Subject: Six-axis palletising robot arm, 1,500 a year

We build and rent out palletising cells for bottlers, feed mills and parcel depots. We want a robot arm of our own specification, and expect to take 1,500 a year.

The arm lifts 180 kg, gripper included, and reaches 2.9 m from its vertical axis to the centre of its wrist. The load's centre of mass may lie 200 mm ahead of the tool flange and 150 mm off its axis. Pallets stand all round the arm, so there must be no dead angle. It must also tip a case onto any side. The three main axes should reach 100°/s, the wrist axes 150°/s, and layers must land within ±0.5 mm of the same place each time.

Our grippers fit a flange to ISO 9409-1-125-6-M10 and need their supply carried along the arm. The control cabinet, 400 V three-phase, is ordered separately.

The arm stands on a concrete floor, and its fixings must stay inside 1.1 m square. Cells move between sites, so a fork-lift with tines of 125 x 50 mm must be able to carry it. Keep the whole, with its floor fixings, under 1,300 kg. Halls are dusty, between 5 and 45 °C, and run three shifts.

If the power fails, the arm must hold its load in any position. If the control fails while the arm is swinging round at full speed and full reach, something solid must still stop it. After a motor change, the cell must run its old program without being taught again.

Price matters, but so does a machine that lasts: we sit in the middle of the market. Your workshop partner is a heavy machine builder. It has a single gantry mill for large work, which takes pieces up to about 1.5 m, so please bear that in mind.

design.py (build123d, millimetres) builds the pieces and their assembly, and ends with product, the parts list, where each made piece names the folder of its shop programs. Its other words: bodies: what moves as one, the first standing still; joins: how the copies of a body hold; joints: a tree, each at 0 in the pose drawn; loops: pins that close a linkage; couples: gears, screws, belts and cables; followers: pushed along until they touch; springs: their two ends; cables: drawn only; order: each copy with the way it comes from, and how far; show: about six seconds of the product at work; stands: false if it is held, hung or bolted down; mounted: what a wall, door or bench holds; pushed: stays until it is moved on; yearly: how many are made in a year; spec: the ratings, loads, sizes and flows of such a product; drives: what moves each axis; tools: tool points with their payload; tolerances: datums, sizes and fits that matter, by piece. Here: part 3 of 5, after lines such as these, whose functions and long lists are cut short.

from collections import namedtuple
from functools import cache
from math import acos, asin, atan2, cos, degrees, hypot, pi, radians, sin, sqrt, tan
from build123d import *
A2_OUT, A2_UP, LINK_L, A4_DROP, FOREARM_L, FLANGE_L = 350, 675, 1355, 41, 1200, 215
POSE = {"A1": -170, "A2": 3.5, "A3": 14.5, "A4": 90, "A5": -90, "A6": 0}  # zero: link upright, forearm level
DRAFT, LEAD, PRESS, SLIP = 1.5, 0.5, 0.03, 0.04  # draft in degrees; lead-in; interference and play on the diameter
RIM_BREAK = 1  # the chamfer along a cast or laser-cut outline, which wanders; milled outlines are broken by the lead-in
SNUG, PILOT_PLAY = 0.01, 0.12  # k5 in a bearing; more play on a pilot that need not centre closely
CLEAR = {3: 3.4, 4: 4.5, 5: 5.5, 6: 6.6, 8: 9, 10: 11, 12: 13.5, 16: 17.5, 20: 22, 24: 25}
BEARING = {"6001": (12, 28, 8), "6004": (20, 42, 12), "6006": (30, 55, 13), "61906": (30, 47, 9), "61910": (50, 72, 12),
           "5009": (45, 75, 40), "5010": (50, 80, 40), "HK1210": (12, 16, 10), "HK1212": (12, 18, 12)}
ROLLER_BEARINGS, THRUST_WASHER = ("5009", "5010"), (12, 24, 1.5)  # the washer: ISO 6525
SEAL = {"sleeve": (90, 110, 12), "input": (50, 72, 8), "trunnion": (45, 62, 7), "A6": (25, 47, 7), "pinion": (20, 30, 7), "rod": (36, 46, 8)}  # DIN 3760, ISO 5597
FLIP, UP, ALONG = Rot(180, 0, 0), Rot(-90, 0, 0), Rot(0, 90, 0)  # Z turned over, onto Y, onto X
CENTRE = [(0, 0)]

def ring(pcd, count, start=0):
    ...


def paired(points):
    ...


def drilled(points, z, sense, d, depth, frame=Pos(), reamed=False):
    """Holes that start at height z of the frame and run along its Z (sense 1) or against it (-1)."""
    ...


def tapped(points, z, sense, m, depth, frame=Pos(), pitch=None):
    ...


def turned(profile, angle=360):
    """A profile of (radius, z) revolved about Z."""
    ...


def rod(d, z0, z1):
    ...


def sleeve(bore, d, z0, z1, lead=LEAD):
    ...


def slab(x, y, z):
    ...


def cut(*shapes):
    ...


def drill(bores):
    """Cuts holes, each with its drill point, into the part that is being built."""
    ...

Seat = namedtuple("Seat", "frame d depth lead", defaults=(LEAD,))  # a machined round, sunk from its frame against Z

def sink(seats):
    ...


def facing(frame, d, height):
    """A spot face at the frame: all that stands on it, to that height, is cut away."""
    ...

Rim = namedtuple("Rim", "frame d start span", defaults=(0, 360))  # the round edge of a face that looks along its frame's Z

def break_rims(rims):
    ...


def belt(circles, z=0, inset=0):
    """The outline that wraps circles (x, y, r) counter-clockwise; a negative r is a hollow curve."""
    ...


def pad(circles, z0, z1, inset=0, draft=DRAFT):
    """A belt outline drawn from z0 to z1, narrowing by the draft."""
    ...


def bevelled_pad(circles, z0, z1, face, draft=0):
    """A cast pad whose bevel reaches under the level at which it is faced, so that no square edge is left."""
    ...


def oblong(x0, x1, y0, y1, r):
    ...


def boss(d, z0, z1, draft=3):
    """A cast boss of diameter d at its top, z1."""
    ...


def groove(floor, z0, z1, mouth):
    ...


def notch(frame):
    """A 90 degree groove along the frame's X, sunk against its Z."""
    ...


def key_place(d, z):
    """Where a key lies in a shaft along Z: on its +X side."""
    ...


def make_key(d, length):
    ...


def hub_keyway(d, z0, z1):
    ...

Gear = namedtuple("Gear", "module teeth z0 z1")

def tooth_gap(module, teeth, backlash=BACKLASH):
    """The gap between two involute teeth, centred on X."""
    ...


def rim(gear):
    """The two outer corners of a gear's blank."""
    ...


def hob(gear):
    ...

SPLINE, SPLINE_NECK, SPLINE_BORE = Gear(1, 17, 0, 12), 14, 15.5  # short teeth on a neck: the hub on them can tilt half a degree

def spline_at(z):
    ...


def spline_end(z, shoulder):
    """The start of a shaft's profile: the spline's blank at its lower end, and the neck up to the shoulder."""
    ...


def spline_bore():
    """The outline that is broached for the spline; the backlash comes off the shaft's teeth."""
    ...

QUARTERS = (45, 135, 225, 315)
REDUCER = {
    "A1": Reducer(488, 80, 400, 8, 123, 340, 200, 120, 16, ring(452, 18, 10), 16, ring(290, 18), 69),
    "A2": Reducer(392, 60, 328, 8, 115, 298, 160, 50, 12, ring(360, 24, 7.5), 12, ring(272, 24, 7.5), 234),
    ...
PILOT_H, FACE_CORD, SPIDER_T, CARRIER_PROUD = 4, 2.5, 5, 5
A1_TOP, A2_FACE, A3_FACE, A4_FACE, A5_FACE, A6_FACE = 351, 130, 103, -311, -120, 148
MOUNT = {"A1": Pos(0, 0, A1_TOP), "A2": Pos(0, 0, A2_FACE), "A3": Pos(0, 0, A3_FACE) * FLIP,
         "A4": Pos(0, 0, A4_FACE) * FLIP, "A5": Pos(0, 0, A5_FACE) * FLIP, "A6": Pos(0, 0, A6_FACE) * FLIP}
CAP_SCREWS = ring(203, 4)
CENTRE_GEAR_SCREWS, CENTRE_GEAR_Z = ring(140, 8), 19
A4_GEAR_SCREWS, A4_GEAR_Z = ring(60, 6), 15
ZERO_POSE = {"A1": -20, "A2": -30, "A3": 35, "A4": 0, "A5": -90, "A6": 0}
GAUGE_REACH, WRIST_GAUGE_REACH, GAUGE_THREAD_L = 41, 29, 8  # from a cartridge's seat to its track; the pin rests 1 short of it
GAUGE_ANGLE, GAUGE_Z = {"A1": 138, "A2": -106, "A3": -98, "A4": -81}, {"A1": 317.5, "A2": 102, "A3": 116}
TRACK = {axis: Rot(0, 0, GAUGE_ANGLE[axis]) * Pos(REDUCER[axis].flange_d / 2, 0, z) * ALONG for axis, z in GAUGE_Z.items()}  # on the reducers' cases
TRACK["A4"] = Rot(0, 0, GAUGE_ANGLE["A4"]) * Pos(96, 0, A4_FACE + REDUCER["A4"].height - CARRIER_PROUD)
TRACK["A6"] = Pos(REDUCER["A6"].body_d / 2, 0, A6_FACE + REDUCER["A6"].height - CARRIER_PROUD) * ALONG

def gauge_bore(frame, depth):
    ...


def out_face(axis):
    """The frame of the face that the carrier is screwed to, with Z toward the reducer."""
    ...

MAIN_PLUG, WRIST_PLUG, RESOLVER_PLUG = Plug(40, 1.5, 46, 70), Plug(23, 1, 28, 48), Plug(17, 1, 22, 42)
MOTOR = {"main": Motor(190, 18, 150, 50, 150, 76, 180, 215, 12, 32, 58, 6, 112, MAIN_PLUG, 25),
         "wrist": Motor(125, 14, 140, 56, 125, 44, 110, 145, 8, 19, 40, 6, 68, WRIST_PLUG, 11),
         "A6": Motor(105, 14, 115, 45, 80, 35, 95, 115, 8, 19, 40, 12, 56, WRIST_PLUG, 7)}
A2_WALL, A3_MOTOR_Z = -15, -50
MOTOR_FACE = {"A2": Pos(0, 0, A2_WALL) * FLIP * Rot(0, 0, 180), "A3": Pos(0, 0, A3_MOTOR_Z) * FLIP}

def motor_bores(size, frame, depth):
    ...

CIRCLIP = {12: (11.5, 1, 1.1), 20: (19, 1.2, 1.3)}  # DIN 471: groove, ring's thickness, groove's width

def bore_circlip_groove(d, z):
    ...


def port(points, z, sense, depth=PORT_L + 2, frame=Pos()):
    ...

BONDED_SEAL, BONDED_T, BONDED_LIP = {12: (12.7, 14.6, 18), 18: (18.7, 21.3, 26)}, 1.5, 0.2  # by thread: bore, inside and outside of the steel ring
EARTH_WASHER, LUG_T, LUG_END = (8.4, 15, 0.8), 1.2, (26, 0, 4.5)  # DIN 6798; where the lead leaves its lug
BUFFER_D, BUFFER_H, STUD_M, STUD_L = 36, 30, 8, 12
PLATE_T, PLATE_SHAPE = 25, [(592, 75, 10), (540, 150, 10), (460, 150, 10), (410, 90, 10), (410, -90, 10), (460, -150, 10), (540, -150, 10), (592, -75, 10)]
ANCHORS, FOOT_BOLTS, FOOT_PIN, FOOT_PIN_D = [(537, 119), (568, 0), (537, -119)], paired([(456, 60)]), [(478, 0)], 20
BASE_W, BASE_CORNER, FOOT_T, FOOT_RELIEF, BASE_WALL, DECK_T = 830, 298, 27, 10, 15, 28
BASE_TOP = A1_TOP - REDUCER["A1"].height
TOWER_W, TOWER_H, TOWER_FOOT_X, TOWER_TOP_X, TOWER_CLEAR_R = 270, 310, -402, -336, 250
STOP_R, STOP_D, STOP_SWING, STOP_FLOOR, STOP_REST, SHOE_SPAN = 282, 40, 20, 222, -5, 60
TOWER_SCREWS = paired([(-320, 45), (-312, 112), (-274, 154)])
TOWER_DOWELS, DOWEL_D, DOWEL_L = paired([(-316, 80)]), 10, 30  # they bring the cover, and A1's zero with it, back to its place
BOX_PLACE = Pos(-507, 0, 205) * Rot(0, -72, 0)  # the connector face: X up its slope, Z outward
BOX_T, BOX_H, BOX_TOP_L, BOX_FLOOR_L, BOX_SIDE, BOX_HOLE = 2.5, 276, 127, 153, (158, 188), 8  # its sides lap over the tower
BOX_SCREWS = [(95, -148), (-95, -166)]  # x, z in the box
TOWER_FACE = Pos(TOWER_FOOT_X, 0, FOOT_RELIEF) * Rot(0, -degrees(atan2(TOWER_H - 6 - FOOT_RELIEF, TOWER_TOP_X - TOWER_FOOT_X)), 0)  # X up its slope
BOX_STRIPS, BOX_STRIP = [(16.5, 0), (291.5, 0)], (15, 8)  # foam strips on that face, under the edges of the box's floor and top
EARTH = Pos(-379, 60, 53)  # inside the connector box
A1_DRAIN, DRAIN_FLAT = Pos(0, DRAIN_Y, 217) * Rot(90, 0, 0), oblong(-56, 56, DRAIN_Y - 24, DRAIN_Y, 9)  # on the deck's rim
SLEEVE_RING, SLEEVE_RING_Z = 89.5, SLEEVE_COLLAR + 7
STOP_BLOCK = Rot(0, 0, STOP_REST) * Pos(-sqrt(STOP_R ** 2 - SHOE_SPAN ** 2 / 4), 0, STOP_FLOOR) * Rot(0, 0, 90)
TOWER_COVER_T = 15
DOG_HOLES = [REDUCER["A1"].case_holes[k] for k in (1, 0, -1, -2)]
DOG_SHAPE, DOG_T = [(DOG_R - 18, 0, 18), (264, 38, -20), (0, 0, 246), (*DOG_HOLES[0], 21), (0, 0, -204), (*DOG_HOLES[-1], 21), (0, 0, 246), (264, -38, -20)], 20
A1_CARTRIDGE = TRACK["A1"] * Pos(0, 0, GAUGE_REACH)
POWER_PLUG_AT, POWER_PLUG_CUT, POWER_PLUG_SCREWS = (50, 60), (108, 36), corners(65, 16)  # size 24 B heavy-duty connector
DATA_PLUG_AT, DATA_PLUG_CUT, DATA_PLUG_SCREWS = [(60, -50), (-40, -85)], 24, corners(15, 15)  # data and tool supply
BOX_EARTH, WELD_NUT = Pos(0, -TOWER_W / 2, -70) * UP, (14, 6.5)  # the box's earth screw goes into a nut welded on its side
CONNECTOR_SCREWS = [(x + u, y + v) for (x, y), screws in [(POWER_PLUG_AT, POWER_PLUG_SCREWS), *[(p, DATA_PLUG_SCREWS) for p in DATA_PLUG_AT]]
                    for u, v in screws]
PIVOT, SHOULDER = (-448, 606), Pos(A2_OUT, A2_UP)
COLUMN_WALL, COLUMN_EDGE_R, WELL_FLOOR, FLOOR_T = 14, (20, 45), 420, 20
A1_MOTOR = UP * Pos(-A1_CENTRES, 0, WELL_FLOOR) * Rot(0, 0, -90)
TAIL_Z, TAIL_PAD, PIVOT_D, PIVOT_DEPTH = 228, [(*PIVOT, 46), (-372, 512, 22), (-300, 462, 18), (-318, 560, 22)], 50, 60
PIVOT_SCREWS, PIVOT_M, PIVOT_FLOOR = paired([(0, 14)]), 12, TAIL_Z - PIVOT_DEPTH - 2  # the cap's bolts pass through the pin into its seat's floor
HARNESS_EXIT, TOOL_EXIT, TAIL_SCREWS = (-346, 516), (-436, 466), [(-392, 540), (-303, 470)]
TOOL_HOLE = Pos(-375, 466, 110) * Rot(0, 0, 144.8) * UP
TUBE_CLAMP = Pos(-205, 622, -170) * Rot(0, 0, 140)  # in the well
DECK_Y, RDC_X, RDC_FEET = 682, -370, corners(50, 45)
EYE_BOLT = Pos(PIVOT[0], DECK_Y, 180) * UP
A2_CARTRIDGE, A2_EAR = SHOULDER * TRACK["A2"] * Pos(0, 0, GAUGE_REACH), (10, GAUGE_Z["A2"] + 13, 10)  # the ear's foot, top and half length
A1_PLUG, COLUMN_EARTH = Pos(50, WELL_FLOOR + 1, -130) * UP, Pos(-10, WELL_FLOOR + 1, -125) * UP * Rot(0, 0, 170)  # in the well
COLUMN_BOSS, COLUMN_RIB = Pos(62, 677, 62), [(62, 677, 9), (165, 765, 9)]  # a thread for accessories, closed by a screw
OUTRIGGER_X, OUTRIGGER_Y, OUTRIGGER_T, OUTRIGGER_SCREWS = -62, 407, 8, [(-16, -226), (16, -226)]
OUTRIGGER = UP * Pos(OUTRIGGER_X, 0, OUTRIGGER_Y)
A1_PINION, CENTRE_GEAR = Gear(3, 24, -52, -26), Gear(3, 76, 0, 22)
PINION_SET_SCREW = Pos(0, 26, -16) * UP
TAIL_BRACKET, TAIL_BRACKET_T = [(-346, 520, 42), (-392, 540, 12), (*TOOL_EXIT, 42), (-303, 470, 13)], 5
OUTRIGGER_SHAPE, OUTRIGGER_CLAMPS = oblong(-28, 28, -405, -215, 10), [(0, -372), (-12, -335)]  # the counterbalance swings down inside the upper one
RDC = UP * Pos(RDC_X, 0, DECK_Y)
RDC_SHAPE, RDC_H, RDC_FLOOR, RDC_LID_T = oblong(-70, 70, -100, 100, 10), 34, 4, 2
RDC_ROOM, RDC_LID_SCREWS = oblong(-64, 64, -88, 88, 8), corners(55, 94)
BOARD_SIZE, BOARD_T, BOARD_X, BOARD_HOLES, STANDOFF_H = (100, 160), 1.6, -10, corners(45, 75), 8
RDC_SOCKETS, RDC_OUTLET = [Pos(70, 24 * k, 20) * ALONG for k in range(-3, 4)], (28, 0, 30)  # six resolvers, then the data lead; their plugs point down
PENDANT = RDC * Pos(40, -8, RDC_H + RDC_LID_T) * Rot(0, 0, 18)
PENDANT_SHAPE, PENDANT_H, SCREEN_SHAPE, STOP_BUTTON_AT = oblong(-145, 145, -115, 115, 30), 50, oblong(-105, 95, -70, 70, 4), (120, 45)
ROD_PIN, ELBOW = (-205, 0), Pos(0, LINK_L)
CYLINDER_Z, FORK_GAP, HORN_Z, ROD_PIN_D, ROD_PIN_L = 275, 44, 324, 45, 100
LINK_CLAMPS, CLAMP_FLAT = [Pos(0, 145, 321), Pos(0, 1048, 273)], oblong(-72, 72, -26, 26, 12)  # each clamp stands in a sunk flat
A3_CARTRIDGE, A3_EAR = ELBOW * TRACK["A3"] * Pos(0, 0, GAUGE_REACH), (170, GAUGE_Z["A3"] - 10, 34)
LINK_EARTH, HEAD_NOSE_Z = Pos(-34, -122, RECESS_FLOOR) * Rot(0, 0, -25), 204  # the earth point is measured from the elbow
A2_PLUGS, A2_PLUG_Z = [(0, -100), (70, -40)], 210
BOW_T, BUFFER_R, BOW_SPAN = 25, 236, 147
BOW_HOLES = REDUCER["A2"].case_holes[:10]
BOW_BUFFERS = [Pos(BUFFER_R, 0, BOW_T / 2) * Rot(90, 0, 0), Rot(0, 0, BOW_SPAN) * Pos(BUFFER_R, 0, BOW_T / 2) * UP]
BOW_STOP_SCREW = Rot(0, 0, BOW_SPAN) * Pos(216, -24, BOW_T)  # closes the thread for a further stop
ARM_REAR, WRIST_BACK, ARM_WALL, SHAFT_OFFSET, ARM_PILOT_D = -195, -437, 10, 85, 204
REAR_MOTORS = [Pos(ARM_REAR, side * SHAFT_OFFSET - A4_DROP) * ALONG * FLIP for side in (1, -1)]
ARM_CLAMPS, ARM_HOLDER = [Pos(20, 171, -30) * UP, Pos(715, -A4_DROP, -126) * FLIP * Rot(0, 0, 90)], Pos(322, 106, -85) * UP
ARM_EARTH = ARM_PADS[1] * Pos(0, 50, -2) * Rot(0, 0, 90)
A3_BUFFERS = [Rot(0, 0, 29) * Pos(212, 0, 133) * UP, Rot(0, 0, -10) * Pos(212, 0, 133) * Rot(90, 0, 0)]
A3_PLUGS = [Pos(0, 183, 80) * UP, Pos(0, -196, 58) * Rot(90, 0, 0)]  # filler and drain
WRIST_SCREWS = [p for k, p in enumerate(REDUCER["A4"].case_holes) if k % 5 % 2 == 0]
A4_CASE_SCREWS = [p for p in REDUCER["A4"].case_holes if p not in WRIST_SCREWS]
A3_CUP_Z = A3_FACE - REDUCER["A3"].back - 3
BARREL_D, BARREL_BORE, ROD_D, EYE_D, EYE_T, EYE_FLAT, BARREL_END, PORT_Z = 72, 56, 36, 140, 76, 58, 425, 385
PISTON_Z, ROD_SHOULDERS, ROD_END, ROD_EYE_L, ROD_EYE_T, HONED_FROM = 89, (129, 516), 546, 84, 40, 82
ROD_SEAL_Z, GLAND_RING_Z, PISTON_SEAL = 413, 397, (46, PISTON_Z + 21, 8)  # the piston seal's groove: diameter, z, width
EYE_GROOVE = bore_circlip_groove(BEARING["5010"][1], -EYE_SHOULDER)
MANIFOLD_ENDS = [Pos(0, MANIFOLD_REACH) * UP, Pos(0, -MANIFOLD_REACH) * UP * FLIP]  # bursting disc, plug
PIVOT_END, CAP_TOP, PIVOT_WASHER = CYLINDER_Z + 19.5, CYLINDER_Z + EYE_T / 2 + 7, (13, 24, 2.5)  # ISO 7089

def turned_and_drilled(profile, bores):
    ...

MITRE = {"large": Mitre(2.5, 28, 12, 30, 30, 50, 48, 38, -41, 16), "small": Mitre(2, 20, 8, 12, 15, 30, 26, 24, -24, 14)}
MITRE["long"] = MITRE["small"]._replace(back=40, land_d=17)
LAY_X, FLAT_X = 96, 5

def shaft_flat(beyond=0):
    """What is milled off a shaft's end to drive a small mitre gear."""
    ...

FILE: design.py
def make_mitre_gear(size):
    """Straight bevel gear of a 1 : 1 pair; the cone's apex is the origin."""
    g = MITRE[size]
    r, tip, root = g.module * g.teeth / 2, g.module / sqrt(2), 2.2 * g.module / sqrt(2)
    toe, bore = 1 - g.face / (r * sqrt(2)), (g.bore - PRESS) / 2
    heel = Plane((0, 0, -2 * r), x_dir=(1, 0, 1), z_dir=(-1, 0, 1)) * tooth_gap(g.module, g.teeth * sqrt(2), 0.2).outer_wire()
    gap = Solid.make_loft([heel.transform_geometry(Matrix([[f, 0, 0, 0], [0, f, 0, 0], [0, 0, f, 0]])) for f in (toe - 0.05, 1.03)], ruled=True)
    with BuildPart() as part:
        add(turned([(bore, -g.back, LEAD), (g.land_d / 2, -g.back), (g.land_d / 2, 1 - g.back), (g.hub_d / 2, 1 - g.back), (g.hub_d / 2, -r - root),
                    (r - root, -r - root), (r + tip, tip - r), (toe * (r + tip), toe * (tip - r)), (2 * toe * r - g.front, -g.front), (bore, -g.front)]))
        cut(*[Rot(0, 0, 360 * (k + 0.5) / g.teeth) * gap for k in range(g.teeth)])
        if size == "small":
            add(shaft_flat())
        else:
            cut(hub_keyway(g.bore, -g.back, 0))
    return part.part


PINION_AXES, MOTOR_BACK, GEAR_FLOOR = [(0, SHAFT_OFFSET), (0, -SHAFT_OFFSET)], WRIST_BACK - 5, -372
PINION_BEARINGS, PINION_END, PINION_NECK = (-424, -386), -481, -447
PINION_SEAT = BEARING["6004"][0] + SNUG
NECK_SEAT_R, SIDE_SEAT_R = ((BEARING[size][0] + SNUG) / 2 for size in ("6006", "6001"))
A6_MOTOR = Pos(0, 0, MOTOR_BACK) * FLIP
HOUSING_PILOT_R, A6_SEAT_R = (ARM_PILOT_D - PILOT_PLAY) / 2, MOTOR["A6"].pilot_d / 2
A6_SEAL_Z, A6_SEAL_R, A6_SEAL_END = MOTOR_BACK + 4, SEAL["A6"][1] / 2, MOTOR_BACK + 4 + SEAL["A6"][2]
HOUSING_R, HOUSING_SEAM, SEAM_BREAK = 120, (119.4, -336, -334.9), 0.3
WRIST_HOUSING = [(21, A6_SEAL_END), (A6_SEAL_R, A6_SEAL_END), (A6_SEAL_R, A6_SEAL_Z, LEAD), (A6_SEAT_R, A6_SEAL_Z), (A6_SEAT_R, MOTOR_BACK, LEAD),
                 (HOUSING_PILOT_R, MOTOR_BACK, LEAD), (HOUSING_PILOT_R, WRIST_BACK),
                 (HOUSING_R, WRIST_BACK, 1), (HOUSING_R, A4_FACE, 1), (100, A4_FACE, LEAD), (100, A4_FACE - 9), (97, A4_FACE - 9), (97, GEAR_FLOOR),
                 (23.5, GEAR_FLOOR, LEAD), (23.5, GEAR_FLOOR - 9), (21, GEAR_FLOOR - 9)]
HOUSING_POCKET = [(70, 0, 21), (48, 52, 19), (48, -52, 19)]
HOUSING_PORTS = [Pos(115, y, -345) * ALONG for y in (-18, 18)]
# The A6 inner shaft stands between two thrust washers on the hollow shaft's ends, which set its mitre gear's place; a bellows coupling frees it from the motor.
A5_SHAFT_Z = (-382, -MITRE["small"].back - THRUST_WASHER[2])
COUPLING_D, COUPLING_L, COUPLING_HUBS, COUPLING_SCREW_L = 40, 44, (18, 30), 10
A6_COUPLING_Z = A5_SHAFT_Z[0] - THRUST_WASHER[2] - 0.1 - COUPLING_L
COUPLING_SCREWS = [Pos(-d / 2 - COUPLING_SCREW_L, 0, z) * ALONG * FLIP for d, z in ((MOTOR["A6"].shaft_d, 7), (12, COUPLING_L - 7))]  # opposite the keys
COUPLING_BORES = [b for at in COUPLING_SCREWS for b in tapped(CENTRE, 4.5, -1, 6, COUPLING_SCREW_L + 6, at)]
KEY_PORT = Pos(115, 0, A6_COUPLING_Z + COUPLING_SCREWS[0].position.Z) * ALONG  # the coupling's rear set screw is reached through this plug
STOP_SCREW_L, STOP_SCREW_TIP = 16, 2.5  # its tip stands before a bearing's outer ring and keeps it on its shoulder
PINION_STOPS = [Rot(0, 0, a) * Pos(0, SHAFT_OFFSET + BEARING["6004"][1] / 2 - STOP_SCREW_TIP + STOP_SCREW_L, PINION_BEARINGS[0] + BEARING["6004"][2] + 3.2) * UP
                for a in (0, 180)]

HOUSING_SEATS = {"front": [s for p in PINION_AXES for s in (Seat(Pos(*p, A4_FACE), 48, A4_FACE - GEAR_FLOOR, 0), Seat(Pos(*p, GEAR_FLOOR), 42, GEAR_FLOOR - PINION_BEARINGS[0]))],
                 "rear": [Seat(Pos(*p, MOTOR_BACK) * FLIP, SEAL["pinion"][1], 19) for p in PINION_AXES],
                 "ports": [facing(at, 22, 5) for at in (*HOUSING_PORTS, KEY_PORT)]}
HOUSING_BORES = (drilled(WRIST_SCREWS, A4_FACE, -1, CLEAR[8], 66) + tapped(A4_CASE_SCREWS, A4_FACE, -1, 8, 18) + motor_bores("A6", A6_MOTOR, 19)
                 + [b for at in HOUSING_PORTS for b in port(CENTRE, 0, -1, 26, at)] + port(CENTRE, 0, -1, 13, KEY_PORT)
                 + [b for at in PINION_STOPS for b in tapped(CENTRE, 0.5, -1, 6, STOP_SCREW_L + 2, at)],
                 drilled(WRIST_SCREWS, WRIST_BACK, 1, CLEAR[8], 66) + drilled(CENTRE, 0, -1, 10, 96, KEY_PORT))
WRIST_GEAR, PINION = Gear(2, 66, 0, 14), {"A4": Gear(2, 19, -342, -324), "A5": Gear(2, 19, -370, -352)}
A4_GEAR_BLANK, A4_GEAR_BORES = [(22, 0, LEAD), *rim(WRIST_GEAR), (22, WRIST_GEAR.z1, LEAD)], drilled(A4_GEAR_SCREWS, 0, 1, CLEAR[5], WRIST_GEAR.z1 + 1)
A5_GEAR_Z, A5_GEAR_R = -368, (30 - PRESS) / 2
A5_GEAR_BLANK = [(A5_GEAR_R, -4, LEAD), (18, -4), (18, -3), (24, -3), (24, 0), *rim(WRIST_GEAR), (A5_GEAR_R, WRIST_GEAR.z1, LEAD)]
# The inner shaft runs in three needle bearings, each on its shoulder. The pair behind the mitre gear keeps its slope under 3 minutes of arc
# at peak torque, and the rear one keeps all side load off the coupling.
NECK_BEARING_Z, FRONT_NEEDLE_Z, NEEDLE_Z = -63, A5_SHAFT_Z[1] - 0.5 - BEARING["HK1212"][2], (A5_SHAFT_Z[0] + 0.5, -80)
FRONT_NEEDLE_SEAT, NEEDLE_SEAT = (BEARING[size][1] - 2 * SNUG for size in ("HK1212", "HK1210"))
REAR_NEEDLE_END = NEEDLE_Z[0] + BEARING["HK1210"][2]
A5_SHAFT = [(NEEDLE_SEAT / 2, A5_SHAFT_Z[0], 0.3), (NECK_SEAT_R, A5_SHAFT_Z[0], LEAD), (NECK_SEAT_R, -354), (17.5, -354), (17.5, NECK_BEARING_Z),
            (NECK_SEAT_R, NECK_BEARING_Z), (NECK_SEAT_R, A5_SHAFT_Z[1], LEAD), (FRONT_NEEDLE_SEAT / 2, A5_SHAFT_Z[1], 0.3), (FRONT_NEEDLE_SEAT / 2, FRONT_NEEDLE_Z),
            (NEEDLE_SEAT / 2, FRONT_NEEDLE_Z, 0.3), (NEEDLE_SEAT / 2, NEEDLE_Z[1]), (7, NEEDLE_Z[1]), (7, REAR_NEEDLE_END), (NEEDLE_SEAT / 2, REAR_NEEDLE_END)]
A5_SHAFT_KEYS = (-363, MITRE["large"].key_z)
A6_SHAFT_D, A6_SHAFT_TIP, A6_SHAFT_KEYS = 12, 4, [-392]
A6_SHAFT_Z = (-401, A6_SHAFT_TIP - MITRE["small"].front)
A6_SHAFT_GROOVE = (CIRCLIP[12][0] / 2, -MITRE["small"].front, CIRCLIP[12][2] - MITRE["small"].front)
# A connecting shaft floats on a spline at each end. Its tube whirls above 6000 rpm; it is balanced after welding, which is not listed
CONNECTING_D, CONNECTING_WALL, TUBE_SEAT, HUB_L, HUB_SPLINE_L, SPIGOT_L, END_PLAY = 32, 2, 28.4, 50, 36, 25, 0.75
CONNECTING_Z = (ARM_REAR - FOREARM_L + MOTOR["wrist"].collar + END_PLAY + HUB_L, PINION_NECK - END_PLAY - HUB_L)
TUBE_SEATS = (CONNECTING_Z[0], CONNECTING_Z[0] + SPIGOT_L + 2), (CONNECTING_Z[1] - SPIGOT_L - 2, CONNECTING_Z[1])
HUBS = Pos(0, 0, CONNECTING_Z[0] - HUB_L), Pos(0, 0, CONNECTING_Z[1] + HUB_L) * FLIP
SPIGOT_R = (TUBE_SEAT + PRESS) / 2
SHAFT_HUB = [(SPLINE_BORE / 2, 0, LEAD), (CONNECTING_D / 2, 0, 1), (CONNECTING_D / 2, HUB_L), (SPIGOT_R, HUB_L),
             (SPIGOT_R, HUB_L + SPIGOT_L, LEAD), (10.5, HUB_L + SPIGOT_L, LEAD), (10.5, HUB_SPLINE_L), (SPLINE_BORE / 2, HUB_SPLINE_L)]
PINION_SPACER = sleeve(20.2, 26, PINION_BEARINGS[0] + BEARING["6004"][2], PINION_BEARINGS[1], 0.3)
PINION_GROOVE = (CIRCLIP[20][0] / 2, PINION_BEARINGS[0] - CIRCLIP[20][2], PINION_BEARINGS[0])


def housing_pockets():
    return [Rot(0, 0, a) * pad(HOUSING_POCKET, GEAR_FLOOR + 5, MOTOR_BACK + 33) for a in (0, 180)]


def make_wrist_housing():
    with BuildPart() as part:
        add(turned(WRIST_HOUSING))
        cut(groove(*HOUSING_SEAM, HOUSING_R + 1))
        chamfer(part.edges(Select.LAST).filter_by(GeomType.CIRCLE).group_by(SortBy.RADIUS)[-1], SEAM_BREAK)
        cut(*housing_pockets())
        sink(HOUSING_SEATS["front"] + HOUSING_SEATS["rear"] + HOUSING_SEATS["ports"])
        for bores in HOUSING_BORES:
            drill(bores)
    return part.part


def pinion_blank(axis):
    g, shoulder = PINION[axis], PINION_BEARINGS[1] + BEARING["6004"][2]
    return [*spline_end(PINION_END, PINION_NECK), (PINION_SEAT / 2, PINION_NECK, 0.7), (PINION_SEAT / 2, shoulder), (13, shoulder), (13, g.z0), *rim(g), (0, g.z1)]


def keyed(blank, d, places, length):
    with BuildPart() as part:
        add(blank)
        cut(*[key_place(d, z) * make_key(d, length) for z in places])
    return part.part


def pinion_shaft(axis):
    with BuildPart() as part:
        add(turned(pinion_blank(axis)))
        cut(groove(*PINION_GROOVE, 12))
        hob(PINION[axis])
        hob(spline_at(PINION_END))
    return part.part


def make_a4_pinion_shaft():
    return pinion_shaft("A4")


def make_a5_pinion_shaft():
    return pinion_shaft("A5")


def make_bearing_spacer():
    return turned(PINION_SPACER)


def make_a4_gear():
    with BuildPart() as part:
        add(turned_and_drilled(A4_GEAR_BLANK, A4_GEAR_BORES))
        hob(WRIST_GEAR)
    return part.part


def make_a5_gear():
    with BuildPart() as part:
        add(turned(A5_GEAR_BLANK))
        hob(WRIST_GEAR)
        cut(hub_keyway(30, -4, WRIST_GEAR.z1))
    return part.part


def make_a5_hollow_shaft():
    return keyed(turned(A5_SHAFT), 30, A5_SHAFT_KEYS, MITRE["large"].key_l)


def make_a6_inner_shaft():
    with BuildPart() as part:
        add(keyed(turned(plain_shaft(A6_SHAFT_D, *A6_SHAFT_Z)), A6_SHAFT_D, A6_SHAFT_KEYS, MITRE["small"].key_l))
        cut(shaft_flat(A6_SHAFT_TIP), groove(*A6_SHAFT_GROOVE, 8))
    return part.part


def plain_shaft(d, z0, z1):
    return [(0, z0), (d / 2, z0, LEAD), (d / 2, z1, LEAD), (0, z1)]


def make_connecting_shaft():
    with BuildPart() as part:
        add(rod(CONNECTING_D, *CONNECTING_Z))
        cut(rod(CONNECTING_D - 2 * CONNECTING_WALL, *CONNECTING_Z))
        cut(*[rod(TUBE_SEAT, *ends) for ends in TUBE_SEATS])
    return part.part


def make_shaft_hub():
    with BuildPart() as part:
        add(turned(SHAFT_HUB))
        with BuildSketch():
            Polygon(*spline_bore(), align=None)
        extrude(amount=HUB_SPLINE_L, mode=Mode.SUBTRACT)
    return part.part


def make_a6_coupling():
    """Two keyed hubs, and a steel bellows between them."""
    motor_d, (start, end) = MOTOR["A6"].shaft_d, COUPLING_HUBS
    folds = [((14, 18)[k % 2], start + (end - start) * k / 6) for k in range(7)]
    with BuildPart() as part:
        add([turned(sleeve(motor_d + SLIP, COUPLING_D, 0, start)), turned(sleeve(A6_SHAFT_D + SLIP, COUPLING_D, end, COUPLING_L))])
        add(turned(folds + [(r + 1, z) for r, z in folds[::-1]]))
        cut(hub_keyway(motor_d, 0, start), hub_keyway(A6_SHAFT_D, end, COUPLING_L))
        drill(COUPLING_BORES)
    return part.part


NECK_FACE, NECK_FLANGE, NECK_FLANGE_R, HEAD_FLANGE_R = A4_FACE + REDUCER["A4"].height, -217, 100, 83
HEAD_FACE, HEAD_FLANGE_T, HEAD_FRONT, CASE_Z = A5_FACE + REDUCER["A5"].height, 12, 56, 58
TRUNNION_END, TRACK_END = 70, 79  # the trunnion carries its bearing, and beyond it the track of the gear case's lip seal
NECK_BEVELS = [(95, NECK_FLANGE - 2), (91, NECK_FLANGE + 2), (73, NECK_FLANGE + 3), (70, NECK_FLANGE + 6)]  # cast on, so the face for the screw heads has blunt edges
NECK = [(60, NECK_FLANGE + 7), (55, -190), (49, -125), (48, -40), (0, -40)]
HEAD = [(62, HEAD_FACE + HEAD_FLANGE_T + 4), (62, 26), (57, 44), (49, 53), (42, 55), (30, 55)]
HEAD_ROOM = [(0, -80), (52, -80), (52, 25), (44, 40), (0, 40)]
NECK_ROOM = [(0, -270), (44, -270), (44, -215), (36, -120), (36, -86), (24.5, -74), (24.5, -30), (0, -30)]
CROSS_BEARINGS, END_CAP = (40, 62), (62, 8)
A5_BUFFERS = [Rot(a, 0, 0) * Pos(-170, 0, 56) for a in (90, -90)]
NECK_STOP = Pos(NECK_BEARING_Z + BEARING["6006"][2] + 3.2, BEARING["6006"][1] / 2 - STOP_SCREW_TIP + STOP_SCREW_L) * UP
BODY_SEATS = {"rear": [Seat(ALONG * out_face("A4"), REDUCER["A4"].pilot_d, PILOT_H + 1)],
              "front": [Seat(ALONG * Pos(0, 0, HEAD_FRONT), END_CAP[0], 16, 3), Seat(ALONG * Pos(0, 0, -40), BEARING["6006"][1], -40 - NECK_BEARING_Z, 0)],
              "drum": [Seat(out_face("A5"), REDUCER["A5"].pilot_d, PILOT_H + 1), Seat(Pos(0, 0, CROSS_BEARINGS[0]) * FLIP, 28, 8, 0)],
              "trunnion": [Seat(Pos(0, 0, TRACK_END), 28, TRACK_END - CROSS_BEARINGS[1]), Seat(Pos(0, 0, CROSS_BEARINGS[1]), 24, 15, 0)]}
BODY_SPOTS = [facing(Pos(*p, HEAD_FACE + HEAD_FLANGE_T), 15, 5) for p in REDUCER["A5"].out_holes]
NECK_RELIEF, HEAD_FLAT = (142, 6), (-38, 52)  # floor diameter and width of the groove for the screw heads; z of the flat on the head
TRUNNION = [(SEAL["trunnion"][0], TRUNNION_END, TRACK_END), (BEARING["61910"][0] + SNUG, CASE_Z, TRUNNION_END), (56, HEAD[-1][1], CASE_Z)]
HEAD_PORT = Pos(0, -60) * Rot(90, 0, 0)  # oil for the mitre gears at the wrist's centre
A4_CARTRIDGE, A5_TRACK = ALONG * TRACK["A4"] * Pos(0, 0, WRIST_GAUGE_REACH), Pos(-90, 0, HEAD[-1][1])
HEAD_SPOT, EAR_R = facing(HEAD_PORT, 22, 3), 111
BODY_RIMS = {"rear": Rim(ALONG * out_face("A4"), 2 * NECK_FLANGE_R, 14 - GAUGE_ANGLE["A4"], 332), "drum": Rim(out_face("A5"), 2 * HEAD_FLANGE_R)}  # the first ends at the ear
BODY_BORES = (drilled(REDUCER["A4"].out_holes, NECK_FACE, 1, CLEAR[8], 26, ALONG) + drilled(REDUCER["A5"].out_holes, HEAD_FACE, 1, CLEAR[8], 14)
              + [b for at in A5_BUFFERS for b in tapped(CENTRE, 0, -1, 5, 8, at)] + tapped(CENTRE, 8, -1, 6, STOP_SCREW_L + 10, NECK_STOP)
              + port(CENTRE, 0, -1, 12, HEAD_PORT) + gauge_bore(A4_CARTRIDGE, 26))


@cache
def body_skin(stock=0):
    with BuildPart() as part:
        add(ALONG * turned([(0, NECK_FACE - stock), (NECK_FLANGE_R, NECK_FACE - stock), (NECK_FLANGE_R, -235), *NECK_BEVELS, *NECK]))
        add(turned([(0, HEAD_FACE - stock), (HEAD_FLANGE_R, HEAD_FACE - stock), (HEAD_FLANGE_R, HEAD_FACE + HEAD_FLANGE_T + 2), *HEAD]
                   + ([(29, TRACK_END + stock), (0, TRACK_END + stock)] if stock else
                      [(TRUNNION[2][0] / 2, z) for z in TRUNNION[2][1:]] + [p for d, z0, z1 in TRUNNION[1::-1] for p in ((d / 2, z0), (d / 2, z1, LEAD))] + [(0, TRACK_END)])))
        add([at * boss(18, -8, 0) for at in A5_BUFFERS])
        add(A5_TRACK * bevelled_pad([(0, 0, 10)], -10, stock, 0, DRAFT))
        add(Pos(0, 0, A4_CARTRIDGE.position.Z) * Rot(90, 0, 0) * bevelled_pad(oblong(NECK_FACE - 3, NECK_FLANGE + 3, -13, 13, 8), 80, 106, 103.5, DRAFT))
    return part.part


@cache
def body_room():
    with BuildPart() as part:
        add(turned(HEAD_ROOM))
        split(bisect_by=Plane.YZ.offset(42), keep=Keep.BOTTOM)
        add([ALONG * turned(NECK_ROOM), ALONG * rod(56, 30, 80)])
    return part.part


def make_wrist_body():
    with BuildPart() as part:
        add(body_skin())
        cut(body_room())
        cut(slab((HEAD_FRONT, 90), (-60, 60), HEAD_FLAT), ALONG * groove(NECK_RELIEF[0] / 2, NECK_FLANGE, NECK_FLANGE + NECK_RELIEF[1], EAR_R))
        cut(ALONG * rod(2 * EAR_R, NECK_FACE - 5, NECK_FACE), notch(A5_TRACK))
        sink([seat for side in (*BODY_SEATS.values(), BODY_SPOTS, [HEAD_SPOT]) for seat in side])
        break_rims(BODY_RIMS.values())
        drill(BODY_BORES)
    return part.part


DRUM_Z = (A5_FACE + REDUCER["A5"].flange_t, -62)
SWIVEL_RING = [(0, 0, 112), (126, -58, 16), (126, 58, 16)]
SWIVEL_WEB = [(106, 0, 20), (128, -42, 9), (128, 42, 9)]
SWIVEL_BRIDGE = [(LAY_X, 0, 28), (100, -31, 11), (128, -46, 10), (128, 46, 10), (100, 31, 11)]
A6_FLANGE_X, LAY_BOSS_D = 134, 46
CASE_SCREWS, CASE_BOSS_D = paired([(100, 34), (116, 27)]), 12  # a boss of the gear case closes the joint round each screw's hole
SWIVEL_PORTS = [Rot(a, 0, 0) * Pos(101, 0, 37) for a in (90, -90)]  # filler and drain of the A6 gear room
SWIVEL_CLAMP = Rot(0, 0, 24.5) * Pos(144, 0, DRUM_Z[0]) * FLIP
# The drum's seat has play: its screws are tightened last, when the trunnion bearing has centred the housing.
SWIVEL_SEATS = {"drum": [Seat(Pos(0, 0, DRUM_Z[0]) * FLIP, REDUCER["A5"].body_d + 2 * PILOT_PLAY, 39)],
                "case": [Seat(Pos(LAY_X, 0, CASE_Z), LAY_BOSS_D, CASE_Z + 24)],
                "front": [Seat(ALONG * Pos(0, 0, A6_FACE), REDUCER["A6"].body_d, 8.5), Seat(ALONG * Pos(0, 0, A6_FACE - 8.5), 45, A6_FACE - 8.5 - LAY_X - 4, 0)],
                "ports": [facing(at, 22, 14) for at in SWIVEL_PORTS]}
SWIVEL_RIM = Rim(ALONG * Pos(0, 0, A6_FACE), REDUCER["A6"].flange_d)
SWIVEL_BORES = (tapped(REDUCER["A5"].case_holes, DRUM_Z[0], 1, 8, 18) + tapped(REDUCER["A6"].case_holes, A6_FACE, -1, 6, 19, ALONG)
                + tapped(CASE_SCREWS, CASE_Z, -1, 6, 13) + [b for at in SWIVEL_PORTS for b in port(CENTRE, 0, -1, 18, at)]
                + tapped(CENTRE, 0, -1, STUD_M, STUD_L + 3, SWIVEL_CLAMP))


@cache
def swivel_skin(stock=0):
    with BuildPart() as part:
        add(pad(SWIVEL_RING, DRUM_Z[0] - stock, DRUM_Z[1], -stock * tan(radians(DRAFT))))
        fillet(part.edges().group_by(Axis.Z)[-1], 9)
        add(pad(SWIVEL_WEB, -70, -30, draft=0))
        add(pad(SWIVEL_BRIDGE, -35, CASE_Z + stock, draft=0))
        add(ALONG * turned([(0, 110), (46, 110), (70, 126), (91, A6_FLANGE_X), (95, A6_FLANGE_X + 3), (95, A6_FACE + stock), (0, A6_FACE + stock)]))
        cut(slab((0, A6_FLANGE_X), (-100, 100), (CASE_Z + stock, 110)))
    return part.part


def make_swivel_housing():
    with BuildPart() as part:
        add(swivel_skin())
        chamfer(part.edges().group_by(Axis.Z)[0], RIM_BREAK)
        break_rims([SWIVEL_RIM])
        sink([seat for side in SWIVEL_SEATS.values() for seat in side])
        drill(SWIVEL_BORES)
    return part.part


CASE_SHAPE, CASE_ROOM = [(-6, 0, 76), (96, -22, 37), (96, 22, 37)], [(0, 0, 46), (104, -25, 21), (104, 25, 21)]
CASE_FLOOR, CASE_TOP, COVER_SCREWS = 78, 100, paired([(-58, 36), (-4, 63), (46, 57), (88, 52)])
SIDE_GEAR, IDLER_X = Gear(2, 24, 80, 92), LAY_X / 2
TRUNNION_SEAL_Z = CASE_FLOOR - SEAL["trunnion"][2]
A5_CARTRIDGE = Rot(0, 0, -ZERO_POSE["A5"]) * A5_TRACK * Pos(0, 0, WRIST_GAUGE_REACH)
CASE_SEATS = {"inner": [Seat(Pos(0, 0, CASE_Z) * FLIP, BEARING["61910"][1], 12), Seat(Pos(LAY_X, 0, CROSS_BEARINGS[0]) * FLIP, 28, 8)],
              "outer": [Seat(Pos(0, 0, CASE_FLOOR), *SEAL["trunnion"][1:]), Seat(Pos(LAY_X, 0, CASE_FLOOR), 28, 16)],
              "ways": [Seat(Pos(0, 0, TRUNNION_SEAL_Z), 58, 2, 0), Seat(Pos(LAY_X, 0, CROSS_BEARINGS[1]), 24, 15, 0), facing(A5_CARTRIDGE, 28, 16)],
              "pockets": [facing(Pos(*p, 88) * FLIP, 18, 30) for p in paired([(-72, 26)])]}
GEAR_CASE_BORES = (drilled(CASE_SCREWS, CASE_Z, 1, CLEAR[6], 21) + tapped(COVER_SCREWS, CASE_TOP, -1, 5, 12)
                   + drilled([(IDLER_X, 0)], CASE_FLOOR, -1, 12, 22, reamed=True) + gauge_bore(A5_CARTRIDGE, 16))
COVER_ROWS, COVER_SEAT = [(CASE_TOP, 0), (108, 1), (115, 7), (120, 17), (122, 30)], 106  # z and inset of the crown
COVER_SEATS = [facing(Pos(*p, COVER_SEAT), 10.5, 18) for p in COVER_SCREWS]
COVER_PORT = Pos(20, 0, COVER_ROWS[-1][0])
COVER_BORES = drilled(COVER_SCREWS, CASE_TOP, 1, CLEAR[5], 8) + port(CENTRE, 0, -1, 14, COVER_PORT)
SIDE_SHAFT = [(0, 15), (SIDE_SEAT_R, 15, LEAD), (SIDE_SEAT_R, 48), (8, 48), (8, CROSS_BEARINGS[1]), (SIDE_SEAT_R, CROSS_BEARINGS[1]),
              (SIDE_SEAT_R, SIDE_GEAR.z1 + 4, LEAD), (0, SIDE_GEAR.z1 + 4)]
SIDE_GROOVE = (CIRCLIP[12][0] / 2, SIDE_GEAR.z1, SIDE_GEAR.z1 + CIRCLIP[12][2])
SIDE_SHAFT_KEYS = (-MITRE["small"].key_z, 83)
SIDE_GEAR_BLANK = [(6, TRUNNION_END, LEAD), (8.5, TRUNNION_END), (8.5, 71), (11, 71), (11, SIDE_GEAR.z0), *rim(SIDE_GEAR), (6, SIDE_GEAR.z1, LEAD)]
IDLER_BEARING_Z, IDLER_TOP, IDLER_SEAT = 82, 94, BEARING["6001"][1] - 2 * SNUG  # N7; the outer ring stands between the gear's lip and a circlip
IDLER_BORE_GROOVE = bore_circlip_groove(BEARING["6001"][1], IDLER_BEARING_Z + BEARING["6001"][2])
IDLER_BLANK = [(12, SIDE_GEAR.z0), *rim(SIDE_GEAR), (19, SIDE_GEAR.z1), (19, IDLER_TOP, LEAD),
               (IDLER_SEAT / 2, IDLER_TOP, LEAD), (IDLER_SEAT / 2, IDLER_BEARING_Z), (12, IDLER_BEARING_Z)]
IDLER_SHANK_R = (12 + 0.04) / 2  # ground to u6, which stays tight in the warm aluminium
IDLER_JOURNAL_R = (BEARING["6001"][0] - SNUG) / 2  # g6: the inner ring stands still, between the pin's collar and a circlip
IDLER_PIN = [(0, 60), (IDLER_SHANK_R, 60, LEAD), (IDLER_SHANK_R, CASE_FLOOR), (8, CASE_FLOOR), (8, IDLER_BEARING_Z), (IDLER_JOURNAL_R, IDLER_BEARING_Z),
             (IDLER_JOURNAL_R, IDLER_TOP, LEAD), (0, IDLER_TOP)]
IDLER_GROOVE = (CIRCLIP[12][0] / 2, 90, 90 + CIRCLIP[12][2])


def case_casting(stock=0):
    with BuildPart() as part:
        add(pad(CASE_SHAPE, CASE_TOP + stock, CASE_Z, -stock * tan(radians(3)), 3))
        fillet(part.edges().group_by(Axis.Z)[0], 16)
        add(Pos(LAY_X, 0) * boss(LAY_BOSS_D + 8, CASE_Z + 10, CASE_Z))
        add([Pos(*p) * boss(CASE_BOSS_D, CASE_Z + 10, CASE_Z - stock) for p in CASE_SCREWS])
        add(A5_CARTRIDGE * pad([(0, 0, 12), (24, 0, 12)], CASE_TOP + stock - A5_CARTRIDGE.position.Z, -14, -stock * tan(radians(3)), 3))
    return part.part


def make_gear_case():
    with BuildPart() as part:
        add(case_casting())
        add(Pos(LAY_X, 0) * rod(LAY_BOSS_D - SLIP, CROSS_BEARINGS[0], CASE_Z))
        extrude(belt(CASE_ROOM, CASE_FLOOR), CASE_TOP - CASE_FLOOR, mode=Mode.SUBTRACT)
        sink([seat for side in CASE_SEATS.values() for seat in side])
        drill(GEAR_CASE_BORES)
    return part.part


def cover_casting(stock=0):
    with BuildPart() as part:
        loft([belt(CASE_SHAPE, *row) for row in COVER_ROWS[1:]])
        loft([belt(CASE_SHAPE, CASE_TOP - stock, -stock / 8), belt(CASE_SHAPE, *COVER_ROWS[1])], ruled=True)
        cut(pad(CASE_ROOM, CASE_TOP - 3, CASE_TOP + 11, 2, 30))
    return part.part


def make_oval_cover():
    with BuildPart() as part:
        add(cover_casting())
        sink(COVER_SEATS)
        drill(COVER_BORES)
    return part.part


DOME_R, DOME_SKIRT, DOME_H, DOME_WINDOW_H = REDUCER["A5"].flange_d / 2, 26, 52, 9  # Z = 0 on the reducer's flange
DOME_SEATS = {"inside": [Seat(FLIP, REDUCER["A5"].body_d + PILOT_PLAY, REDUCER["A5"].back + 1)],
              "outside": [facing(Pos(*p, 16), 10.5, 22) for p in CAP_SCREWS] + [facing(Pos(0, 0, DOME_H - 2), 22, 4)]}
DOME_BORES = drilled(CAP_SCREWS, 0, 1, CLEAR[5], 18) + port(CENTRE, DOME_H - 2, -1, 14)


def dome_casting(stock=0):
    with BuildPart() as part:
        with BuildSketch(Plane.XZ):
            with BuildLine():
                Polyline((86, 20), (87 + stock / 20, -stock), (DOME_R + stock / DOME_SKIRT, -stock), (DOME_R - 1, DOME_SKIRT))
                TangentArc((0, DOME_H), (DOME_R - 1, DOME_SKIRT), tangent=(1, 0))
                TangentArc((0, DOME_H - 12), (86, 20), tangent=(1, 0))
                Line((0, DOME_H), (0, DOME_H - 12))
            make_face()
        revolve(axis=Axis.Z)
    return part.part


def dome_window(angle):
    """Room for one group of the reducer's screw heads."""
    with BuildSketch() as window:
        SlotArc(Edge.make_circle(106, start_angle=angle - 19, end_angle=angle + 19), 25)
    return window.sketch


def make_domed_cap():
    with BuildPart() as part:
        add(dome_casting())
        for angle in QUARTERS:
            extrude(dome_window(angle), DOME_WINDOW_H, dir=(0, 0, 1), mode=Mode.SUBTRACT)
        sink(DOME_SEATS["inside"] + DOME_SEATS["outside"])
        drill(DOME_BORES)
    return part.part


def make_side_shaft():
    return keyed(turned(SIDE_SHAFT) - groove(*SIDE_GROOVE, 8), 12, SIDE_SHAFT_KEYS, MITRE["small"].key_l)


def make_side_gear():
    with BuildPart() as part:
        add(turned(SIDE_GEAR_BLANK))
        hob(SIDE_GEAR)
        cut(hub_keyway(12, TRUNNION_END, SIDE_GEAR.z1))
    return part.part


def make_idler_gear():
    with BuildPart() as part:
        add(turned(IDLER_BLANK))
        cut(groove(*IDLER_BORE_GROOVE, 12))
        hob(SIDE_GEAR)
    return part.part


def make_idler_pin():
    with BuildPart() as part:
        add(turned(IDLER_PIN))
        cut(groove(*IDLER_GROOVE, 8))
    return part.part


# ISO 9409-1-125-6-M10, with eleven threads: circle 125, pin hole 10 H7, centring bore 80 H7 and rim 160 h8
FLANGE_BACK = A6_FACE + REDUCER["A6"].height
CENTRING = Seat(Pos(0, 0, FLANGE_L), 80, 8)
CARRIER_CAP = (REDUCER["A6"].input_d, 7)  # it closes the carrier's bore, and so the A6 gear room, behind the flange's open middle
TOOL_FLANGE = [(35, FLANGE_BACK, LEAD), (80, FLANGE_BACK, 1), (80, FLANGE_L, 1), (CENTRING.d / 2, FLANGE_L, LEAD), (CENTRING.d / 2, FLANGE_L - CENTRING.depth),
               (31.5, FLANGE_L - CENTRING.depth), (31.5, FLANGE_BACK + 5), (35, FLANGE_BACK + 5)]
TOOL_HOLES, FLANGE_SEAT = ring(125, 12), FLANGE_L - 9
FLANGE_SEATS = [facing(Pos(*p, FLANGE_SEAT), 14, 9) for p in REDUCER["A6"].out_holes]
FLANGE_MARK = Pos(80, 0, (FLANGE_BACK + FLANGE_L) / 2) * ALONG
FLANGE_BORES = (drilled(TOOL_HOLES[:1], FLANGE_L, -1, 10, 19, reamed=True) + tapped(TOOL_HOLES[1:], FLANGE_L, -1, 10, 20)
                + drilled(REDUCER["A6"].out_holes, FLANGE_L, -1, CLEAR[8], 18))


def make_tool_flange():
    with BuildPart() as part:
        add(turned(TOOL_FLANGE))
        sink(FLANGE_SEATS)
        cut(notch(FLANGE_MARK))
        drill(FLANGE_BORES)
    return part.part


# ---------------------------------------------------------------- Frames of the links, in the pose
TURRET = Pos(0, 0, PLATE_T)
BASE, COLUMN = TURRET * Rot(0, 0, -POSE["A1"]), TURRET * Rot(90, 0, 0)
LINK = COLUMN * SHOULDER * Rot(0, 0, -POSE["A2"])
ARM = LINK * ELBOW * Rot(0, 0, -POSE["A3"])
FOREARM, WRIST = (ARM * Pos(FOREARM_L, -A4_DROP) * turn for turn in (ALONG, Rot(POSE["A4"], 0, 0)))
SWIVEL = WRIST * Rot(0, 0, POSE["A5"])
FLANGE = SWIVEL * ALONG * Rot(0, 0, POSE["A6"])
PULL = (SHOULDER * Rot(0, 0, -POSE["A2"]) * Pos(ROD_PIN)).position - Vector(PIVOT)
EYE = COLUMN * Pos(*PIVOT, CYLINDER_Z) * Rot(0, 0, degrees(atan2(PULL.Y, PULL.X)))
CYLINDER, ROD_EYE = EYE * ALONG, EYE * Pos(PULL.length, 0)
ROD = CYLINDER * Pos(0, 0, PULL.length - ROD_EYE_L - ROD_SHOULDERS[1])
MANIFOLD, BOX, BOW = CYLINDER * Pos(0, 0, PORT_Z), BASE * BOX_PLACE, LINK * Pos(0, 0, A2_FACE - REDUCER["A2"].flange_t - BOW_T)
BOARD = COLUMN * RDC * Pos(BOARD_X, 0, RDC_FLOOR + STANDOFF_H)

# Body and frame of each reducer's case, carrier and input, and of each motor; gears are turned tooth to gap.
CASE = {"A1": ("column", TURRET), "A2": ("link", LINK), "A3": ("arm", ARM), "A4": ("arm", FOREARM), "A5": ("swivel", SWIVEL), "A6": ("swivel", SWIVEL * ALONG)}
CARRIER = {"A1": ("base", BASE), "A2": ("column", COLUMN * SHOULDER), "A3": ("link", LINK * ELBOW),
           "A4": ("wrist", WRIST * ALONG), "A5": ("wrist", WRIST), "A6": ("flange", FLANGE)}
DRIVER = {"A1": ("A1 input", TURRET), "A2": ("A2 rotor", COLUMN * SHOULDER), "A3": ("A3 rotor", ARM), "A4": ("A4 input", FOREARM),
          "A5": ("A5 input", WRIST * Rot(0, 0, 180 / MITRE["large"].teeth)), "A6": ("A6 input", SWIVEL * ALONG)}
STATOR = {"A1": ("column", COLUMN * A1_MOTOR), "A2": ("column", COLUMN * SHOULDER * MOTOR_FACE["A2"]), "A3": ("arm", ARM * MOTOR_FACE["A3"]),
          "A4": ("arm", ARM * REAR_MOTORS[0]), "A5": ("arm", ARM * REAR_MOTORS[1]), "A6": ("arm", FOREARM * A6_MOTOR)}
ROTOR_TURN = {"A1": 180 / A1_PINION.teeth, "A4": 90, "A5": -90, "A6": 180}
A6_LINE = FOREARM * Rot(0, 0, ROTOR_TURN["A6"])
ROTOR = {axis: (f"{axis} rotor", at * Rot(0, 0, ROTOR_TURN.get(axis, 0))) for axis, (_, at) in STATOR.items()}
MOTORS = {"Main motor": ("main", ("A1", "A2", "A3")), "Wrist motor": ("wrist", ("A4", "A5")), "A6 motor": ("A6", ("A6",))}
LINES = [(f"{axis} rotor", FOREARM * Pos(p) * Rot(0, 0, -ROTOR_TURN[axis])) for axis, p in zip(PINION, PINION_AXES)]
SIDE_TURN = 180 / MITRE["small"].teeth - POSE["A5"]
SIDES = [("cross shaft", SWIVEL * Rot(0, 0, SIDE_TURN)), ("lay shaft", SWIVEL * Pos(LAY_X, 0) * Rot(0, 0, SIDE_TURN))]
IDLER = SWIVEL * Pos(IDLER_X, 0) * Rot(0, 0, 180 / SIDE_GEAR.teeth - SIDE_TURN)
CLAMPS = {"upper": COLUMN * OUTRIGGER * Pos(*OUTRIGGER_CLAMPS[0], OUTRIGGER_T) * Rot(0, 0, -90),
          "lower": COLUMN * OUTRIGGER * Pos(OUTRIGGER_CLAMPS[1]) * FLIP * Rot(0, 0, -90)}
EARTHS = {"base": ("base", BASE * EARTH), "column": ("column", COLUMN * COLUMN_EARTH), "link": ("link", LINK * ELBOW * LINK_EARTH),
          "arm": ("arm", ARM * ARM_EARTH), "box": ("base", BOX * BOX_EARTH)}

ON_WASHER, ON_SEAL = Pos(0, 0, EARTH_WASHER[2]), Pos(0, 0, BONDED_T)
PLUG_NAMES = {"Main motor plug": MAIN_PLUG, "Motor plug": WRIST_PLUG, "Resolver plug": RESOLVER_PLUG}


def on(body, frame, points=CENTRE, z=0, turn=Pos()):
    """Copies on a body: at the points of a frame, at height z."""
    return [(body, frame * Pos(*p, z) * turn) for p in points]


def each(body, frame, places):
    return [(body, frame * at) for at in places]


def along(shafts, *places):
    return [(body, frame * at) for body, frame in shafts for at in places]


def case_screws(axis, points=None, under=0):
    body, frame = CASE[axis]
    return on(body, frame * MOUNT[axis], points or REDUCER[axis].case_holes, -REDUCER[axis].flange_t - under, FLIP)


def carrier_screws(axis, grip):
    body, frame = CARRIER[axis]
    return on(body, frame * out_face(axis), REDUCER[axis].out_holes, -grip, FLIP)


PLACES = {
    "Floor plate": each("base", BASE, [Rot(0, 0, a) * Pos(0, 0, -PLATE_T) for a in QUARTERS]),
    "Anchor": [c for a in QUARTERS for c in on("base", BASE * Rot(0, 0, a), ANCHORS, -PLATE_T)],
    "Locating pin": [c for a in QUARTERS[1::2] for c in on("base", BASE * Rot(0, 0, a), FOOT_PIN, -22)],
    "Base": on("base", BASE),
    "Foot washer": [c for a in QUARTERS for c in on("base", BASE * Rot(0, 0, a), FOOT_BOLTS, FOOT_T)],
    "Foot bolt": [c for a in QUARTERS for c in on("base", BASE * Rot(0, 0, a), FOOT_BOLTS, FOOT_T + 4)],
    "Cable sleeve": on("base", BASE),
    "Sleeve O-ring": on("base", BASE, z=SLEEVE_RING_Z),
    "Sliding stop": each("stop", BASE * STOP_BLOCK, [Rot(0, 0, a) * Pos(-SHOE_SPAN / 2, 0) for a in (0, 180)]),
    "Crush core": on("stop", BASE * STOP_BLOCK),
    "Stop cover": on("base", BASE, z=TOWER_H),
    "Stop cover dowel": on("base", BASE, TOWER_DOWELS, TOWER_H - DOWEL_L / 2),
    "Stop cover screw": on("base", BASE, TOWER_SCREWS, TOWER_H + TOWER_COVER_T),
    "Connector box": on("base", BOX),
    "Box seal": on("base", BASE * TOWER_FACE, BOX_STRIPS),
    "Connector box screw": [c for s, turn in ((1, Pos()), (-1, FLIP)) for c in on("base", BOX * UP, [(x, -z) for x, z in BOX_SCREWS], s * (TOWER_W / 2 + BOX_T), turn)],
    "Power connector": on("base", BOX, [POWER_PLUG_AT]),
    "Round connector": on("base", BOX, DATA_PLUG_AT),
    "Connector screw": on("base", BOX, CONNECTOR_SCREWS, 4),
    "Connector nut": on("base", BOX, CONNECTOR_SCREWS, -BOX_T, FLIP),
    "Weld nut": on("base", BOX * BOX_EARTH, z=-BOX_T, turn=FLIP),
    "Earth washer": list(EARTHS.values()),
    "Earth lug": along(EARTHS.values(), ON_WASHER),
    "Earth screw with thread lock": along(EARTHS.values(), ON_WASHER * Pos(0, 0, LUG_T)),
    "Tube bushing": on("base", BASE, z=BASE_TOP - DECK_T + 2),
    "Tube clamp": on("column", COLUMN * TUBE_CLAMP),
    "A1 carrier screw": carrier_screws("A1", DECK_T),
    "A1 case screw": case_screws("A1", [p for p in REDUCER["A1"].case_holes if p not in DOG_HOLES]),
    "Stop dog": on("column", TURRET * MOUNT["A1"], z=-REDUCER["A1"].flange_t - DOG_T),
    "Stop dog screw": case_screws("A1", DOG_HOLES, DOG_T),
    "A1 centre gear": on("A1 input", TURRET * MOUNT["A1"], z=CENTRE_GEAR_Z),
    "Centre gear screw": on("A1 input", TURRET * MOUNT["A1"], CENTRE_GEAR_SCREWS, CENTRE_GEAR_Z + CENTRE_GEAR.z1),
    "A1 pinion": [ROTOR["A1"]],
    "Pinion set screw": along([ROTOR["A1"]], PINION_SET_SCREW),
    "Column": on("column", COLUMN),
    "Grommet": on("column", COLUMN * TOOL_HOLE, z=1),
    "Blanking screw": on("column", COLUMN * COLUMN_BOSS) + on("link", BOW * BOW_STOP_SCREW),
    "Sleeve seal": on("column", TURRET, z=WELL_FLOOR - 4, turn=FLIP),
    "Input seal": on("column", COLUMN * SHOULDER, z=A2_WALL + 10) + on("arm", ARM, z=A3_CUP_Z - SEAL["input"][2]),
    "Tail bracket": on("column", COLUMN, z=TAIL_Z),
    "Conduit fitting": on("column", COLUMN, [HARNESS_EXIT, TOOL_EXIT], TAIL_Z + TAIL_BRACKET_T),
    "Conduit outrigger": on("column", COLUMN * OUTRIGGER),
    "Bracket screw with thread lock": on("column", COLUMN, TAIL_SCREWS, TAIL_Z + TAIL_BRACKET_T) + on("column", COLUMN * OUTRIGGER, OUTRIGGER_SCREWS, OUTRIGGER_T),
    "Harness clamp": on("column", CLAMPS["upper"]),
    "Conduit clamp": on("column", CLAMPS["lower"]) + each("link", LINK, LINK_CLAMPS) + each("arm", ARM, ARM_CLAMPS) + on("swivel", SWIVEL * SWIVEL_CLAMP),
    "Conduit holder": on("arm", ARM * ARM_HOLDER),
    "Eye bolt": on("column", COLUMN * EYE_BOLT),
    "Zeroing cartridge": on("base", BASE * A1_CARTRIDGE) + on("column", COLUMN * A2_CARTRIDGE) + on("link", LINK * A3_CARTRIDGE),
    "Wrist zeroing cartridge": on("wrist", WRIST * A4_CARTRIDGE) + on("swivel", SWIVEL * A5_CARTRIDGE),
    "Converter box": on("column", COLUMN * RDC),
    "Converter box screw": on("column", COLUMN * RDC, RDC_FEET, RDC_FLOOR),
    "Standoff": on("column", BOARD, BOARD_HOLES, -STANDOFF_H),
    "Converter board": on("column", BOARD),
    "Board screw": on("column", BOARD, BOARD_HOLES, BOARD_T),
    "Resolver connector": each("column", COLUMN * RDC, RDC_SOCKETS[:-1]),
    "Data connector": each("column", COLUMN * RDC, RDC_SOCKETS[-1:]),
    "Converter lid": on("column", COLUMN * RDC, z=RDC_H),
    "Converter lid screw": on("column", COLUMN * RDC, RDC_LID_SCREWS, RDC_H + RDC_LID_T),
    "Pendant": on("column", COLUMN * PENDANT),
    "Pendant screen": on("column", COLUMN * PENDANT),
    "Stop button": on("column", COLUMN * PENDANT, [STOP_BUTTON_AT], PENDANT_H),
    "A2 carrier screw": carrier_screws("A2", A2_FACE - REDUCER["A2"].height - A2_WALL),
    "A2 case screw": case_screws("A2", REDUCER["A2"].case_holes[len(BOW_HOLES):]),
    "Buffer bow": on("link", BOW),
    "Buffer bow screw": case_screws("A2", BOW_HOLES, BOW_T),
    "Buffer": each("link", BOW, BOW_BUFFERS) + each("arm", ARM, A3_BUFFERS),
    "Link arm": on("link", LINK),
    "Oil plug": (on("link", LINK, A2_PLUGS, A2_PLUG_Z) + each("arm", FOREARM, HOUSING_PORTS) + on("swivel", SWIVEL * COVER_PORT)
                 + on("swivel", SWIVEL * MOUNT["A5"], z=DOME_H - 2) + on("cylinder", MANIFOLD * MANIFOLD_ENDS[1]) + on("column", COLUMN * A1_PLUG)
                 + on("arm", FOREARM * KEY_PORT) + each("arm", ARM, A3_PLUGS) + on("base", BASE * A1_DRAIN) + on("wrist", WRIST * HEAD_PORT) + each("swivel", SWIVEL, SWIVEL_PORTS)),
    "Pivot pin": on("column", COLUMN, [PIVOT]),
    "Pivot bearing inner ring": on("column", EYE, z=-BEARING["5010"][2] / 2),
    "Pivot bearing outer ring": on("cylinder", EYE, z=-BEARING["5010"][2] / 2),
    "Pivot cap": on("column", COLUMN, [PIVOT]),
    "Pivot cap washer": on("column", COLUMN * Pos(PIVOT), PIVOT_SCREWS, CAP_TOP),
    "Pivot cap bolt": on("column", COLUMN * Pos(PIVOT), PIVOT_SCREWS, CAP_TOP + PIVOT_WASHER[2]),
    "Pivot circlip": on("cylinder", EYE, z=EYE_GROOVE[1]),
    "Cylinder eye": on("cylinder", EYE),
    "Cylinder barrel": on("cylinder", CYLINDER),
    "Manifold": on("cylinder", MANIFOLD),
    "Rod gland": on("cylinder", CYLINDER),
    "Gland O-ring": on("cylinder", CYLINDER, z=GLAND_RING_Z),
